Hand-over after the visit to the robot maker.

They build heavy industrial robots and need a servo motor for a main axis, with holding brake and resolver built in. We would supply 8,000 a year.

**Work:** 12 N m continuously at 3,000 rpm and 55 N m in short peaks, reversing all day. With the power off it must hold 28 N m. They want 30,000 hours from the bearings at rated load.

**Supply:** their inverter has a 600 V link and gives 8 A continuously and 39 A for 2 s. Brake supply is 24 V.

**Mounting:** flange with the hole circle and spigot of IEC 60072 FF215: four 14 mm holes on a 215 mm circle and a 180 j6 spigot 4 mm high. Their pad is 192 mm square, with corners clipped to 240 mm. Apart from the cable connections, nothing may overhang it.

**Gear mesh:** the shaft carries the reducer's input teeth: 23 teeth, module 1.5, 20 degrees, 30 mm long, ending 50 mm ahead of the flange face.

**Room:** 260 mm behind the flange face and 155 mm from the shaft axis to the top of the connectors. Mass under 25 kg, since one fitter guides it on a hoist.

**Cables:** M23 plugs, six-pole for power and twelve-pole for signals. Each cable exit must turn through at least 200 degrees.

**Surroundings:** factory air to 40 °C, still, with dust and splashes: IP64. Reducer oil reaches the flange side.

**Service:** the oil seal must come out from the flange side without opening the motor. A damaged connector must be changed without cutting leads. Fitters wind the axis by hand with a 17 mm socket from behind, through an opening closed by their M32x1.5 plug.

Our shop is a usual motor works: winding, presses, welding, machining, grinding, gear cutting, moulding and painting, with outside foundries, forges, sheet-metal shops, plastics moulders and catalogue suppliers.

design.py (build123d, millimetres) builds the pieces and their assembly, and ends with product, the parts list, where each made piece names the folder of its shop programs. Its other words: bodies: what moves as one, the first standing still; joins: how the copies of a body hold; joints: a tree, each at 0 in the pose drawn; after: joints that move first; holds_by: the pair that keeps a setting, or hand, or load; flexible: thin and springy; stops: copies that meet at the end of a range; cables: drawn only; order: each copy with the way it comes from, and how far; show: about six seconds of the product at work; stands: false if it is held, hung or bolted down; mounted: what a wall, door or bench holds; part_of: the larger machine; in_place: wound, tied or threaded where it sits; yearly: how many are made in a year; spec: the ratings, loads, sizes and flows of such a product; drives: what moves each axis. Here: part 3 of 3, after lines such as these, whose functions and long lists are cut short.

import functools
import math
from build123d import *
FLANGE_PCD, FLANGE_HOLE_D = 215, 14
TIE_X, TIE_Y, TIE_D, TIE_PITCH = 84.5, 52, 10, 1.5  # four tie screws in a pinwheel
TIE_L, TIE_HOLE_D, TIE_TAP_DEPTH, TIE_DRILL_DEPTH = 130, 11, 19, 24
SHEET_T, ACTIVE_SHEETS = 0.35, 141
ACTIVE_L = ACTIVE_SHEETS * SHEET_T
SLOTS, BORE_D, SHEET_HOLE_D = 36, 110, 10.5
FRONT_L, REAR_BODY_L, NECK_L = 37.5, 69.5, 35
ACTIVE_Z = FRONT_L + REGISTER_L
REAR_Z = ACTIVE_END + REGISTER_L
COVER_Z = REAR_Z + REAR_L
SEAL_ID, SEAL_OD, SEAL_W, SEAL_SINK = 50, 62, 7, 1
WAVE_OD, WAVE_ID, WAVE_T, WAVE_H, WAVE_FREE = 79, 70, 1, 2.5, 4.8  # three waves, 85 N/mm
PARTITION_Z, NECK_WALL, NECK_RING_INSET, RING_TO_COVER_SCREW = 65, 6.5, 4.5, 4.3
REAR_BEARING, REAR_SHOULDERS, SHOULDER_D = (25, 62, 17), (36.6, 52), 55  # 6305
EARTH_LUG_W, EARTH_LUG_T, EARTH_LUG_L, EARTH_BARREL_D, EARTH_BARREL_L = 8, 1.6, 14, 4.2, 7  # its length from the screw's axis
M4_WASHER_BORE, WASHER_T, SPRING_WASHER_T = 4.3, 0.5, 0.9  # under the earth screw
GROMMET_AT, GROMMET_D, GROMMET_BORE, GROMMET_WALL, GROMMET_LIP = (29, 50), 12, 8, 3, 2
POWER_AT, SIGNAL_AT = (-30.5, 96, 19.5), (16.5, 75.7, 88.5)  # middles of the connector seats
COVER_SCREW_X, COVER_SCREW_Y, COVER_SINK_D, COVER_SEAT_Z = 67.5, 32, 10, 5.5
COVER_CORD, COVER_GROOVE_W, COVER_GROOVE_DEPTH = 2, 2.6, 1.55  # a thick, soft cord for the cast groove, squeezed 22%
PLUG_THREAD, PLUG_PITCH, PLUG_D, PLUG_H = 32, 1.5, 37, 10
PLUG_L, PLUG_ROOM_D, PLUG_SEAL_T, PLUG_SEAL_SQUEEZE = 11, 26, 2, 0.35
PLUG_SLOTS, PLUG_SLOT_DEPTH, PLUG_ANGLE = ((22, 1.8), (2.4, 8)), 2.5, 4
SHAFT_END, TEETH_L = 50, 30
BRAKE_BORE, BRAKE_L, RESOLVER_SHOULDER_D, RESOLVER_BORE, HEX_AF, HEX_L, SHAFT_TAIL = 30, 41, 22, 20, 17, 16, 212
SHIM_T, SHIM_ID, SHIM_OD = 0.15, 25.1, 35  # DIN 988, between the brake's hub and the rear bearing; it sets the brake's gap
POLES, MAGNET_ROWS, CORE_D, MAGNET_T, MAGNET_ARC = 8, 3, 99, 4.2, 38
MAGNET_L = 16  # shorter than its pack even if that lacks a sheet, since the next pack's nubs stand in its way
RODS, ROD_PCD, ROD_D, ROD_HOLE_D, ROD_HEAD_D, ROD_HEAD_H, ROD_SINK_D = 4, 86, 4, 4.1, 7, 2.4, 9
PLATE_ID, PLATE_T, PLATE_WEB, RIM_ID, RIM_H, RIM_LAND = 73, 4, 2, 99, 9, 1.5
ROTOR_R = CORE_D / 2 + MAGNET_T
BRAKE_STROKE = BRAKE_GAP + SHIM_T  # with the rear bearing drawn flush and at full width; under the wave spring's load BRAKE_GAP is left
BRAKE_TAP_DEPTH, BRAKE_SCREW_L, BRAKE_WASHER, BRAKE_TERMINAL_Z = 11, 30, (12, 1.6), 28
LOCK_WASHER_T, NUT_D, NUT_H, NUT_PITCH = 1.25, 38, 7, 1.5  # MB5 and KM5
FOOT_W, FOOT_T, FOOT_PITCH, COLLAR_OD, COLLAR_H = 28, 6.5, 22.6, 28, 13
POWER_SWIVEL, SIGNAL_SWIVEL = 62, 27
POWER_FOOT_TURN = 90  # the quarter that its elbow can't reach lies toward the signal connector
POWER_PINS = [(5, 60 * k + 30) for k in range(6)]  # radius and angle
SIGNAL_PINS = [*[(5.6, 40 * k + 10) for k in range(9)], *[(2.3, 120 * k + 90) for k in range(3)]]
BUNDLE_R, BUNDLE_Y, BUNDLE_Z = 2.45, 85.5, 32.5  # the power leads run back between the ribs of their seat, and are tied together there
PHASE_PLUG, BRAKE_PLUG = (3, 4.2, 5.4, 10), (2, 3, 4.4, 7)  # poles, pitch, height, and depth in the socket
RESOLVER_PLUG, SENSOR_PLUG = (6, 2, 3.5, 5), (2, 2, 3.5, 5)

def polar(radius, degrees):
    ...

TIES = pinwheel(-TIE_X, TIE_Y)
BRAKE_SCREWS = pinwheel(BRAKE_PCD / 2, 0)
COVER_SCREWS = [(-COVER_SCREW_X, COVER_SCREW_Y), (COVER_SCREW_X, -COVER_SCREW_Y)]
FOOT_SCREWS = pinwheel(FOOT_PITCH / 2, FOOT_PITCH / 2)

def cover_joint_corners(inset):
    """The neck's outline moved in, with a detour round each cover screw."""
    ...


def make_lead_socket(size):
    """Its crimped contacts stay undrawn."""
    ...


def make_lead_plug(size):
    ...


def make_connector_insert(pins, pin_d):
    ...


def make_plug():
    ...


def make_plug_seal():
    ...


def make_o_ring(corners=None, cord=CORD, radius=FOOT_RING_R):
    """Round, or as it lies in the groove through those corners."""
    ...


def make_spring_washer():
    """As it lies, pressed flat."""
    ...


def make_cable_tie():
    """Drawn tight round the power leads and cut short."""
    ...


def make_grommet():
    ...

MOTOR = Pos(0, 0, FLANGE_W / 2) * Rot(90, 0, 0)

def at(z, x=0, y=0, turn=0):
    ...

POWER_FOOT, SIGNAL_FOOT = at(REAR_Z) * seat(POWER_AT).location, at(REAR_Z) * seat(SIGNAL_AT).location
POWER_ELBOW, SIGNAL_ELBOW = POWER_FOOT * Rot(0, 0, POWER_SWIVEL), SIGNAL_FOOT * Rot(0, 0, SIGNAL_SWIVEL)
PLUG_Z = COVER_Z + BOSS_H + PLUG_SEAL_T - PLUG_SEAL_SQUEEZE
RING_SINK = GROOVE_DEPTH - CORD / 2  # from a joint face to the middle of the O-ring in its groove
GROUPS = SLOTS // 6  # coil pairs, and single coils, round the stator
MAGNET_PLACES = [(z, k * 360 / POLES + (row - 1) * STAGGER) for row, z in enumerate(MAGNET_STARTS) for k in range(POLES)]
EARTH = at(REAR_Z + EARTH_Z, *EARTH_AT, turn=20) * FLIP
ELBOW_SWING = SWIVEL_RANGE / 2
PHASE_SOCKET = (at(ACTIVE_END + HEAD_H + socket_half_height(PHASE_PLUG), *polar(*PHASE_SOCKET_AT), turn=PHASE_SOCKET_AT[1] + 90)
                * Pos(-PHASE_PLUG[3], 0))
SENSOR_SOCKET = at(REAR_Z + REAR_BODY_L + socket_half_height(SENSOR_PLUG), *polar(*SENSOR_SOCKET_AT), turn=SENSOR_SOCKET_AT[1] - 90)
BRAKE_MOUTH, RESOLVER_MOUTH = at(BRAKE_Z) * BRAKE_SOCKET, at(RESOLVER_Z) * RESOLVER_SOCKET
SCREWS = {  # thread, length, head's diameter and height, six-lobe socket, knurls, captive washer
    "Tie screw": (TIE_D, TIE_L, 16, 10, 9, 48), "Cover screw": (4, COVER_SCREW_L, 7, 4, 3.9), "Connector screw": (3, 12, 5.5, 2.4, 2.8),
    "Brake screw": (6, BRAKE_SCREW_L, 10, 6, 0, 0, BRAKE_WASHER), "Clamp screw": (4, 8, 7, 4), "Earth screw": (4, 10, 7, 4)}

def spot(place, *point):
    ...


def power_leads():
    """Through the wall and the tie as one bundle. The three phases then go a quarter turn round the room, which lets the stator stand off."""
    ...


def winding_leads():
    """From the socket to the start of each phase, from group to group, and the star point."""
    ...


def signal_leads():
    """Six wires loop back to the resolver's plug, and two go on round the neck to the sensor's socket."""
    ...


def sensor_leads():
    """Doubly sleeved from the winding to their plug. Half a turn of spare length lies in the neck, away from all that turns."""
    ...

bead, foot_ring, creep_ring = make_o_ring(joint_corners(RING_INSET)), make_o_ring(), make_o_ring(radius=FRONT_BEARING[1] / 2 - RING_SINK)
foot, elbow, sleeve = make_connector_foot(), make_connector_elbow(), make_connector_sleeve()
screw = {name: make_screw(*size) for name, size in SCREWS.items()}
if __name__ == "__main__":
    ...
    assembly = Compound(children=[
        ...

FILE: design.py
        EARTH * Pos(0, 0, EARTH_LUG_T + WASHER_T) * make_spring_washer(),  # Earth spring washer-1
        EARTH * Pos(0, 0, EARTH_LUG_T + WASHER_T + SPRING_WASHER_T) * screw["Earth screw"],  # Earth screw-1
        at(REAR_Z + PARTITION_Z, *GROMMET_AT) * make_grommet(),  # Grommet-1
        at(REAR_Z + BUNDLE_Z, POWER_AT[0], BUNDLE_Y) * make_cable_tie(),  # Cable tie-1
        PHASE_SOCKET * make_lead_socket(PHASE_PLUG),  # Phase socket-1
        PHASE_SOCKET * make_lead_plug(PHASE_PLUG),  # Phase plug-1
        BRAKE_MOUTH * make_lead_plug(BRAKE_PLUG),  # Brake plug-1
        RESOLVER_MOUTH * make_lead_plug(RESOLVER_PLUG),  # Resolver plug-1
        SENSOR_SOCKET * make_lead_socket(SENSOR_PLUG),  # Sensor socket-1
        SENSOR_SOCKET * make_lead_plug(SENSOR_PLUG),  # Sensor plug-1
        POWER_FOOT * Rot(0, 0, POWER_FOOT_TURN) * foot,  # Power connector foot-1
        POWER_ELBOW * elbow,  # Power connector elbow-1
        POWER_ELBOW * sleeve,  # Power connector sleeve-1
        POWER_ELBOW * make_connector_insert(POWER_PINS, 2),  # Power connector insert-1
        SIGNAL_FOOT * Rot(0, 0, -90) * foot,  # Signal connector foot-1
        SIGNAL_ELBOW * elbow,  # Signal connector elbow-1
        SIGNAL_ELBOW * sleeve,  # Signal connector sleeve-1
        SIGNAL_ELBOW * make_connector_insert(SIGNAL_PINS, 1),  # Signal connector insert-1
        *[place * Pos(0, 0, RING_SINK) * foot_ring for place in (POWER_FOOT, SIGNAL_FOOT)],  # Connector O-ring
        *[place * Pos(x, y, FOOT_T) * screw["Connector screw"] for place in (POWER_FOOT, SIGNAL_FOOT) for x, y in FOOT_SCREWS],  # Connector screw
        at(COVER_Z + COVER_GROOVE_DEPTH - COVER_CORD / 2) * make_o_ring(cover_joint_corners(NECK_RING_INSET), COVER_CORD),  # Cover O-ring-1
        *[at(COVER_Z + COVER_SEAT_Z, x, y) * screw["Cover screw"] for x, y in COVER_SCREWS],  # Cover screw
        at(PLUG_Z - PLUG_SEAL_T) * make_plug_seal(),  # Plug seal-1
        at(PLUG_Z, turn=PLUG_ANGLE) * make_plug(),  # Plug-1
    ])


# ================================================================ Product

def copies(name, count, first=1):
    return [f"{name}-{k}" for k in range(first, first + count)]


def each(names, way, travel):
    return [{"put": [name], "from": way, "travel": travel} for name in names]


def put(names, way, travel):
    return {"put": names, "from": way, "travel": travel}


def bought(name, material, finish, grams, **more):
    return {"bought": name, "material": material, "finish": finish, "grams": grams, **more}


def thread(male, d, pitch, start, end, x=0, y=0):
    return {"male": male, "d": d, "pitch": pitch, "from": [x, y, start], "to": [x, y, end]}


def cap_screw(piece, kind, pitch, grams, thread_l=None, lock=", locking patch DIN 267-27"):
    d, length = SCREWS[piece][:2]
    return bought(f"{kind} M{d}x{length}, 8.8{lock}", "steel", "blackened steel", grams,
                  threads=[thread(True, d, pitch, (thread_l or length) - length, -length)])


def bearing(end, name, grams):
    return {f"{end} bearing inner ring": bought(name, "bearing steel 100Cr6", "bright steel", 0.3 * grams),
            f"{end} bearing outer ring": bought(name, "bearing steel 100Cr6", "bright steel", 0.5 * grams),
            f"{end} bearing balls": bought(name, "bearing steel 100Cr6", "bright steel", 0.18 * grams),
            f"{end} bearing seal": bought(name, "rubber FKM", "black rubber", 0.01 * grams)}

def connector(kind, name):
    return {f"{kind} connector foot": bought(name, "zinc", PAINT, 26), f"{kind} connector elbow": bought(name, "zinc", PAINT, 80),
            f"{kind} connector sleeve": bought(name, "brass", "nickel", 14),
            f"{kind} connector insert": bought(name, "PBT with gold-plated pins", "dark grey plastic", 9)}


def parts_of(unit, *parts):
    return [f"{unit} {part}-1" for part in parts]


def radial(angle):
    x, z = polar(1, angle)
    return [x, 0, z]


def plug_in(name, mouth, size, *moves):
    """Brought ahead of its socket's mouth, and pushed home."""
    return {"put": [name], "path": [list(spot(mouth, -size[3] - 1, 0, 0) - mouth.position), *[[travel * part for part in way] for way, travel in moves]]}


PAINT = "#17181a paint"
FRONT, REAR, TOP = [0, 1, 0], [0, -1, 0], [0, 0, 1]
BRAKE = "permanent-magnet holding brake 32 N m, 24 V 22.5 W, 100 x 41, bore 30"
RESOLVER = "hollow-shaft resolver, 4 pole pairs, 7 V 10 kHz, 62 x 7, bore 20"
GREASE = "polyurea grease for 150 C"
FLOATING_BEARING = f"deep-groove ball bearing 6010-2RZ C3, 50 x 80 x 16, creep-free, with two O-rings in its outer ring, {GREASE}"
WIRE = "enamelled copper winding wire 2 x 1.06, class 200"
STACK = ["Register lamination-1", *copies("Stator lamination", ACTIVE_SHEETS), "Register lamination-2"]
CORE, MAGNETS = copies("Rotor lamination", ACTIVE_SHEETS), copies("Magnet", POLES * MAGNET_ROWS)
LINERS, WEDGES = copies("Slot liner", SLOTS), copies("Slot wedge", SLOTS)
PAIRS, SINGLES = copies("Coil pair", GROUPS), copies("Single coil", GROUPS)
LEAVES, BRIDGES = copies("Phase leaf", 2 * GROUPS), copies("Phase bridge", 2 * GROUPS)
FRONT_BEARING_PARTS, REAR_BEARING_PARTS = ([*parts_of(f"{end} bearing", "inner ring", "outer ring", "balls"), *copies(f"{end} bearing seal", 2)]
                                           for end in ("Front", "Rear"))
POWER_SWIVELS, SIGNAL_SWIVELS = (parts_of(f"{kind} connector", "elbow", "sleeve", "insert") for kind in ("Power", "Signal"))
SHAFT_AXIS = {"at": list(spot(MOTOR, 0, 0, ACTIVE_Z)), "axis": FRONT}
POWER_SWING = [POWER_FOOT_TURN + side * ELBOW_SWING - POWER_SWIVEL for side in (-1, 1)]
SIGNAL_SWING = (-202.6 - SIGNAL_SWIVEL, 30.8 - SIGNAL_SWIVEL)  # of its own 270 degrees, the rear shield leaves it 233

product = {
    "name": "Robot axis servo motor, 12 N m at 3,000 rpm, with brake and resolver",
    "yearly": 8000,
    "part_of": "industrial robot",
    "stands": False,
    "mounted": ["Front shield-1"],
    "pieces": {
        # The motor is sprayed whole, and its flange face, spigot, recess and inside stay bare; each piece lists one finish and its own coat
        "Front shield": {"folder": "front_shield", "material": "aluminium A356", "finish": PAINT,
                         "threads": [thread(False, TIE_D, TIE_PITCH, FRONT_L, FRONT_L - TIE_TAP_DEPTH, x, y) for x, y in TIES]},
        "Rear shield": {"folder": "rear_shield", "material": "aluminium A380", "finish": PAINT},
        "Cover": {"folder": "cover", "material": "aluminium A380", "finish": PAINT},
        "Register lamination": {"folder": "register_lamination", "material": "steel DC01", "finish": PAINT},
        "Stator lamination": {"folder": "stator_lamination", "material": "electrical steel M270-35A", "finish": PAINT},
        "Slot liner": {"folder": "slot_liner", "material": "PET", "finish": "white plastic", "flexible": True},
        "Slot wedge": {"folder": "slot_wedge", "material": "PET", "finish": "white plastic", "flexible": True},
        "Phase leaf": {"folder": "phase_leaf", "material": "PET", "finish": "white plastic", "flexible": True},
        "Phase bridge": {"folder": "phase_bridge", "material": "PET", "finish": "white plastic", "flexible": True},
        "Head band": {"folder": "head_band", "material": "PET", "finish": "white plastic", "flexible": True},
        "Seal carrier": {"folder": "seal_carrier", "material": "aluminium 6061-T6", "finish": "aluminium"},
        "Shaft": {"folder": "shaft", "material": "alloy steel 42CrMo4", "finish": "bright steel"},
        "Rotor lamination": {"folder": "rotor_lamination", "material": "electrical steel M270-35A", "finish": "grey steel"},
        "Rotor end plate": {"folder": "rotor_end_plate", "material": "aluminium 6061-T6", "finish": "aluminium"},
        "Securing ring": {"folder": "securing_ring", "material": "aluminium 6061-T6", "finish": "aluminium"},
        # The clamp is drawn flat on the resolver; its screws bow it down by 0.3 and seat it on its bosses
        "Resolver clamp": {"folder": "resolver_clamp", "material": "stainless spring steel 301", "finish": "stainless steel"},
        # Wire and banding tape are bought by the reel and wound in the shop; each coil is drawn as its envelope, without lacing cord
        "Coil pair": bought(f"{WIRE}, 2 x 24 turns", "copper", "copper", 215),
        "Single coil": bought(f"{WIRE}, 24 turns", "copper", "copper", 109),
        "Temperature sensor": bought("winding temperature sensor KTY84-130, bead and leads doubly insulated to EN 61800-5-1, tested at 4 kV",
                                     "silicon in PTFE", "yellow plastic", 0.6),
        "Magnet": bought(f"sintered magnet segment NdFeB 42UH, R{ROTOR_R} x {MAGNET_T} x {MAGNET_L}", "NdFeB", "nickel", 17.1),
        "Bandage": bought("resin-soaked glass banding tape, class F", "glass fibre in epoxy", "#3c4a32 plastic", 20),
        "Rotor tie rod": {"bought": f"RIVET {ROD_D}x{ACTIVE_L + 2 * PLATE_WEB:.2f}", "finish": "stainless steel"},  # named by its grip; 60 long as bought
        **bearing("Front", FLOATING_BEARING, 260),
        "Front bearing O-ring": bought(FLOATING_BEARING, "rubber FKM", "black rubber", 0.8),
        **bearing("Rear", f"deep-groove ball bearing 6305-2RS C3, 25 x 62 x 17, {GREASE}", 230),
        "Circlip": bought("bore circlip DIN 472 80 x 2.5, groove 83.5 x 2.65", "spring steel", "blackened spring steel", 24),
        "Wave spring": bought(f"wave spring washer for bearing 6010, {WAVE_OD} x {WAVE_ID} x {WAVE_T}, free height {WAVE_FREE}, 200 N at {WAVE_H}",
                              "spring steel", "blackened spring steel", 8),
        "Shaft seal": bought(f"rotary shaft seal {SEAL_ID} x {SEAL_OD} x {SEAL_W}, type AS, FKM", "rubber FKM", "#1c48a8 rubber", 14),
        "Carrier O-ring": bought("O-ring 76 x 2, FKM", "rubber FKM", "black rubber", 1.4),
        "Lock washer": bought("lock washer MB5, DIN 5406", "steel", "bright steel", 6),
        "Bearing nut": bought("bearing lock nut KM5, M25x1.5", "steel", "bright steel", 28, threads=[thread(False, REAR_BEARING[0], NUT_PITCH, 0, NUT_H)]),
        "Brake key": bought("parallel key DIN6885 A 8 x 7 x 25, steel C45", "steel C45", "bright steel", 10),
        "Brake shim": bought(f"shim ring DIN 988 {REAR_BEARING[0]} x {SHIM_OD} x {SHIM_T}, chosen from 0.1 to 0.25", "steel", "bright steel", 0.55),
        "Brake hub": bought(BRAKE, "steel", "zinc steel", 430),
        "Brake armature": bought(BRAKE, "steel", "nitrided grey steel", 255),
        "Brake body": bought(BRAKE, "steel", "zinc steel", 1000,
                             threads=[thread(False, 6, 1, BRAKE_L, BRAKE_L - BRAKE_TAP_DEPTH, x, y) for x, y in BRAKE_SCREWS]),
        "Brake coil": bought(BRAKE, "copper and magnet, potted", "copper", 200),
        "Brake terminal": bought(BRAKE, "PBT with tinned tabs", "black plastic", 2),
        "Varistor": bought("disc varistor 10 mm, 30 V AC, 38 V DC, phenolic coat, 125 C", "zinc oxide in phenolic", "blue plastic", 1),
        "Tolerance ring": bought("tolerance ring BN 20 x 6", "stainless spring steel 301", "stainless steel", 0.55, flexible=True),
        "Resolver rotor": bought(RESOLVER, "laminated steel", "grey steel", 23),
        "Resolver stator": bought(RESOLVER, "laminated steel", "grey steel", 70),
        "Resolver windings": bought(RESOLVER, "copper on PBT", "copper", 30),
        **connector("Power", "M23 swivel elbow connector, flange 28, 6 pins, 630 V 28 A, IP67"),
        **connector("Signal", "M23 swivel elbow connector, flange 28, 12 pins, 160 V 7 A, IP67"),
        "Plug": bought("screw plug M32x1.5, polyamide", "PA6-GF30", "black plastic", 12, threads=[thread(True, PLUG_THREAD, PLUG_PITCH, 0, -PLUG_L)]),
        "Plug seal": bought("flat sealing ring for M32, 32 x 36.5 x 2, NBR", "rubber NBR", "black rubber", 0.6),
        "Shield bead": bought("cured-in-place gasket, a 1.5 bead of UV-curing polyacrylate from the cartridge", "rubber ACM", "black rubber", 1.4),
        "Cover O-ring": bought("O-ring 155 x 2, silicone, 50 Shore A", "silicone", "black rubber", 1.8),
        "Connector O-ring": bought("O-ring 20 x 1.5, FKM", "rubber FKM", "black rubber", 0.22),
        "Grommet": bought("rubber grommet for a 12 mm hole, 12 x 8, 3 mm panel, silicone", "silicone", "black rubber", 1, flexible=True),
        "Cable tie": bought("cable tie 2.5 x 100, PA46, 150 C, 80 N", "PA46", "white plastic", 0.3, flexible=True),
        "Phase socket": bought("keyed crimp socket, 3 poles, 4.2 pitch, 630 V 16 A, 40 A for 2 s, 180 C", "PPSU", "white plastic", 3),
        "Phase plug": bought("keyed crimp plug, 3 poles, 4.2 pitch, 630 V 16 A, 40 A for 2 s, 180 C", "PPSU", "white plastic", 2.5),
        "Brake plug": bought("keyed crimp plug, 2 poles, 3 pitch, 250 V 5 A, 150 C", "PA46", "white plastic", 0.6),
        "Resolver plug": bought("keyed crimp plug, 6 poles, 2 pitch, 100 V 2 A, 150 C", "PA46", "white plastic", 0.6),
        "Sensor socket": bought("keyed crimp socket, 2 poles, 2 pitch, 100 V 2 A, 150 C, adhesive back", "PA46", "white plastic", 0.4),
        "Sensor plug": bought("keyed crimp plug, 2 poles, 2 pitch, 100 V 2 A, 150 C", "PA46", "white plastic", 0.3),
        "Earth terminal": bought("bare ring terminal 2.5 mm2, M4", "copper, tinned", "tin", 1.2),
        "Earth washer": bought("small washer ISO 7092, 4.3 x 8 x 0.5", "steel", "zinc steel", 0.14),
        "Earth spring washer": bought("spring lock washer M4, DIN 127 B, 4.1 x 7.6 x 0.9", "spring steel", "zinc steel", 0.19),
        "Tie screw": cap_screw("Tie screw", "six-lobe socket screw ISO 14579", TIE_PITCH, 90, 32),  # 14 kN each: the joints hold 500 N m by friction
        "Cover screw": cap_screw("Cover screw", "six-lobe socket screw ISO 14579", 0.7, 2.2),
        "Connector screw": cap_screw("Connector screw", "six-lobe socket screw ISO 14580", 0.5, 0.9),
        "Brake screw": cap_screw("Brake screw", "socket cap screw with captive washer ISO 10644", 1, 9.3, 24),
        "Clamp screw": cap_screw("Clamp screw", "socket cap screw ISO 4762", 0.7, 1.7),
        "Earth screw": {"bought": "ISO4762 M4x10"},  # without a patch, which would insulate its thread
    },
    "bodies": {
        "housing": ["Front shield-1"],
        "rotor": ["Shaft-1", *CORE, *MAGNETS, *copies("Rotor end plate", 2), *copies("Rotor tie rod", RODS), "Bandage-1", *copies("Securing ring", 2),
                  "Front bearing inner ring-1", "Rear bearing inner ring-1", "Lock washer-1", "Bearing nut-1", "Brake key-1", "Brake hub-1",
                  "Brake shim-1", "Tolerance ring-1", "Resolver rotor-1"],
        "armature": ["Brake armature-1"],
        "power elbow": POWER_SWIVELS,
        "signal elbow": SIGNAL_SWIVELS,
    },
    "joins": [
        *[[a, b, "weld"] for a, b in zip(STACK, STACK[1:])],  # flush laser seams along the four corner notches, which also earth every sheet
        *[[name, "Stator lamination-1", "glue"] for name in LINERS],  # resin, as for all that lies in the winding; it also seals the stack
        *[[a, b, "glue"] for a, b in zip(WEDGES, LINERS)],
        *[[name, LINERS[6 * k], "glue"] for k, name in enumerate(PAIRS)],
        *[[name, LINERS[6 * k + 3], "glue"] for k, name in enumerate(SINGLES)],
        *[[name, PAIRS[k % GROUPS], "glue"] for films in (LEAVES, BRIDGES) for k, name in enumerate(films)],
        *[[name, "Coil pair-1", "glue"] for name in ("Temperature sensor-1", *copies("Head band", 2))],
        ["Phase socket-1", "Coil pair-4", "glue"], ["Sensor socket-1", "Rear shield-1", "glue"],
        ["Shield bead-1", "Front shield-1", "glue"], ["Shield bead-2", "Rear shield-1", "glue"],  # they cure fast to their grooves
        *[[name, "Shaft-1", "press"] for name in CORE],  # on the knurl
        *[[name, CORE[int((k // POLES + 0.5) * ACTIVE_SHEETS / MAGNET_ROWS)], "glue"] for k, name in enumerate(MAGNETS)],
        *[["Bandage-1", name, "glue"] for name in ("Magnet-1", *copies("Rotor end plate", 2))],
        *[[f"Securing ring-{k}", f"Rotor end plate-{k}", "press"] for k in (1, 2)],  # shrunk on
        ["Front bearing inner ring-1", "Shaft-1", "press"], ["Rear bearing inner ring-1", "Shaft-1", "press"], ["Brake hub-1", "Shaft-1", "press"],
        ["Rear bearing outer ring-1", "Rear shield-1", "press"], ["Shaft seal-1", "Seal carrier-1", "press"], ["Circlip-1", "Front shield-1", "snap"],
        ["Tolerance ring-1", "Shaft-1", "snap"], ["Resolver rotor-1", "Tolerance ring-1", "press"],
        ["Varistor-1", "Brake terminal-1", "solder"], ["Grommet-1", "Rear shield-1", "snap"],
        ["Phase plug-1", "Phase socket-1", "snap"], ["Brake plug-1", "Brake terminal-1", "snap"],
        ["Resolver plug-1", "Resolver windings-1", "snap"], ["Sensor plug-1", "Sensor socket-1", "snap"],
    ],
    "joints": [
        {"name": "shaft", "type": "hinge", "on": "housing", "moves": "rotor", **SHAFT_AXIS, "after": {"brake": BRAKE_STROKE}},
        # The magnet holds the brake shut; at 24 V the coil cancels its field, and the flat spring draws the armature clear
        {"name": "brake", "type": "slide", "on": "rotor", "moves": "armature", **SHAFT_AXIS, "range": [0, BRAKE_STROKE]},
        # Each elbow stays where it is set by the drag of its own swivel, as sold
        {"name": "power swivel", "type": "hinge", "on": "housing", "moves": "power elbow", "at": list(POWER_FOOT.position), "axis": TOP,
         "range": list(POWER_SWING), "holds_by": parts_of("Power connector", "foot", "elbow")},
        {"name": "signal swivel", "type": "hinge", "on": "housing", "moves": "signal elbow", "at": list(SIGNAL_FOOT.position), "axis": TOP,
         "range": list(SIGNAL_SWING), "holds_by": parts_of("Signal connector", "foot", "elbow")},
    ],
    "stops": [
        {"joint": "brake", "at": 0, "between": ["Brake armature-1", "Brake body-1"]},
        {"joint": "brake", "at": BRAKE_STROKE, "between": ["Brake armature-1", "Brake hub-1"]},
        *[{"joint": "power swivel", "at": end, "between": parts_of("Power connector", "elbow", "foot")} for end in POWER_SWING],
        *[{"joint": "signal swivel", "at": end, "between": [f"Signal connector {part}-1", "Rear shield-1"]}
          for end, part in zip(SIGNAL_SWING, ("sleeve", "elbow"))],
    ],
    "drives": [
        {"joint": "shaft", "by": ["Coil pair-1", "Magnet-1"], "rated": 12, "peak": 55, "speed": 18000, "brake": True},  # 144 turns a phase, 1.5 N m/A hot
    ],
    # Supply rails, all from the robot's controller, which holds their fuses; its emergency stop cuts the inverter and the 24 V, so that the brake closes:
    #   inverter, 600 V link, 8 A rated, 12 A at standstill, 39 A for 2 s: power pins U, V, W, 1.5 mm2, by the phase plug to three phases in a star
    #   earth, 1.5 mm2: power pin PE to the earth screw; from there through the turned faces of rear shield and register, which the tie screws
    #     press together with 56 kN, through the weld seams to every sheet, and likewise on to the front shield; to cover and connectors by their seats
    #   brake output, 24 V, 0.94 A: power pins + and -, 0.5 mm2, by the brake plug to the brake's terminal, with the varistor across it
    #   resolver converter, 7 V, 10 kHz, 50 mA: six signal pins, by the resolver plug to the exciter, sine and cosine windings
    #   temperature input, 2 mA: two signal pins, by the sensor plug and through the grommet to the KTY84; the controller trips at 145 C
    # Each connector gets its leads and plugs on the bench, and these pass its 16 hole. Leads are crimped, or brazed and sleeved at the coils
    "cables": [*power_leads(), *winding_leads(), *signal_leads(), *sensor_leads()],
    "order": [
        {"group": "stator", "steps": [
            {"put": STACK[:1]}, *each(STACK[1:], REAR, 5),
            put(LINERS, REAR, 65),
            put(WEDGES, REAR, 65),  # each is drawn in behind its coil; they are listed ahead of the coils
            {"put": PAIRS, "in_place": "wound"},
            *[put(films[:GROUPS], FRONT, 25) for films in (BRIDGES, LEAVES)], *[put(films[GROUPS:], REAR, 25) for films in (BRIDGES, LEAVES)],
            {"put": SINGLES, "in_place": "wound"},
            put(["Head band-1"], FRONT, 30), put(["Head band-2"], REAR, 30), put(["Temperature sensor-1", "Phase socket-1"], REAR, 10),
            # Here the stator gets its resin; then both registers are faced and bored, true to its bore
            plug_in("Phase plug-1", PHASE_SOCKET, PHASE_PLUG, (REAR, 10))]},  # pushed home later, as the stator goes on; listed here
        # The core is stacked on a mandrel, clocked by four pins in the rods' holes, and riveted; it goes on to the shaft in one pressing
        {"group": "core", "steps": [
            {"put": ["Rotor end plate-1"]}, *each(CORE, REAR, 5), put(["Rotor end plate-2"], REAR, 5), put(copies("Rotor tie rod", RODS), REAR, 70)]},
        {"group": "rotor", "steps": [
            {"put": ["Shaft-1"]}, put(["@core"], FRONT, 155),
            *[put([name], radial(angle), 10) for name, (_, angle) in zip(MAGNETS, MAGNET_PLACES)],
            {"put": ["Bandage-1"], "in_place": "wound"}, put(["Securing ring-1"], FRONT, 90), put(["Securing ring-2"], REAR, 120),
            # Here the rotor is magnetised, and balanced with putty inside the end plates' rims
            put([*FRONT_BEARING_PARTS, *copies("Front bearing O-ring", 2)], FRONT, 90),
            put(["Brake key-1"], TOP, 50), put(parts_of("Brake", "hub", "armature", "body", "coil", "terminal"), REAR, 115), put(["Varistor-1"], TOP, 10),
            # The bearing is gauged under the wave spring's load, from its outer ring's back to its inner ring's front; the shim makes up what that lacks of its width
            put(["Brake shim-1"], REAR, 72), put(REAR_BEARING_PARTS, REAR, 72), put(["Lock washer-1"], REAR, 55), put(["Bearing nut-1"], REAR, 55)]},
        {"group": "carrier", "steps": [{"put": ["Seal carrier-1"]}, put(["Carrier O-ring-1"], FRONT, 8)]},
        {"group": "front", "steps": [
            {"put": ["Front shield-1"]}, {"put": ["Shield bead-1"], "in_place": "poured"},
            put(["Circlip-1"], FRONT, 15), put(["@carrier"], REAR, 35), put(["Wave spring-1"], REAR, 30)]},
        {"put": ["Rear shield-1"]}, {"put": ["Shield bead-2"], "in_place": "poured"}, put(["Grommet-1"], REAR, 45),
        # A connector comes whole, and its elbow is swung off each screw in turn; foot and elbow are listed one after the other
        put(["Connector O-ring-1"], TOP, 10), put(["Power connector foot-1"], TOP, 30), put(copies("Connector screw", 4), TOP, 50), put(POWER_SWIVELS, TOP, 20),
        {"put": ["Cable tie-1"], "in_place": "tied"}, *each(parts_of("Earth", "terminal", "washer", "spring washer", "screw"), FRONT, 62),
        put(["@rotor"], FRONT, 125), put(copies("Brake screw", 4), REAR, 70),  # the shield is warmed to take the bearing
        plug_in("Brake plug-1", BRAKE_MOUTH, BRAKE_PLUG, (TOP, 10), (FRONT, 185)),
        # The rotor stands between centres against its magnets' pull. Stator and front shield are first hung over the long quill of the front centre,
        # which is 38 thick, and slide down it on the fixture's guides; the quill stays until the hub has taken the bearing and the screws are tight.
        # 60 short of its seat the stator stops, the phase plug is pushed home, and the sensor's plug is passed through the grommet.
        put(["@stator"], FRONT, 175), put(["@front"], FRONT, 95), put(copies("Tie screw", 4), REAR, 135),
        put(["Shaft seal-1"], FRONT, 70),
        # Direct current holds the shaft while the resolver's rotor is pressed on in line with a pole; its stator is then turned to zero and clamped
        put(["Tolerance ring-1"], REAR, 40), put(parts_of("Resolver", "rotor", "stator", "windings"), REAR, 40),
        put(["Resolver clamp-1"], REAR, 30), put(copies("Clamp screw", 4), REAR, 40),
        put(["Connector O-ring-2"], TOP, 10), put(["Signal connector foot-1"], TOP, 30), put(copies("Connector screw", 4, 5), TOP, 50),
        put(SIGNAL_SWIVELS, TOP, 30), put(["Sensor socket-1"], REAR, 40),
        plug_in("Sensor plug-1", SENSOR_SOCKET, SENSOR_PLUG, (REAR, 40)), plug_in("Resolver plug-1", RESOLVER_MOUTH, RESOLVER_PLUG, (REAR, 25)),
        {"group": "cover", "steps": [{"put": ["Cover-1"]}, put(["Cover O-ring-1"], FRONT, 10)]},
        put(["@cover"], REAR, 25), put(copies("Cover screw", 2), REAR, 25),
        put(["Plug seal-1"], REAR, 10), put(["Plug-1"], REAR, 20),
    ],
    "show": [
        {"move": {"power swivel": -POWER_SWIVEL, "signal swivel": -SIGNAL_SWIVEL}, "seconds": 1},
        {"move": {"brake": BRAKE_STROKE}, "seconds": 0.3},
        {"move": {"shaft": 1080}, "seconds": 2},
        {"move": {"shaft": 0}, "seconds": 2},
        {"move": {"brake": 0}, "seconds": 0.3},
        {"move": {"power swivel": 0, "signal swivel": 0}, "seconds": 1},
    ],
    "spec": {
        "grams": 21500,
        "volts": 600, "watts": 3800, "ip": 64,
        "mates": [["Front shield-1", f"PCD {FLANGE_PCD}"], ["Cover-1", "M32x1.5"]],
        "loads": [{"joint": "shaft", "newton_metres": 55},
                  {"on": "Shaft-1", "newtons": 3400, "way": [0, 0, -1], "at": list(spot(MOTOR, 0, 0, TEETH_L / 2 - SHAFT_END))}],
    },
}
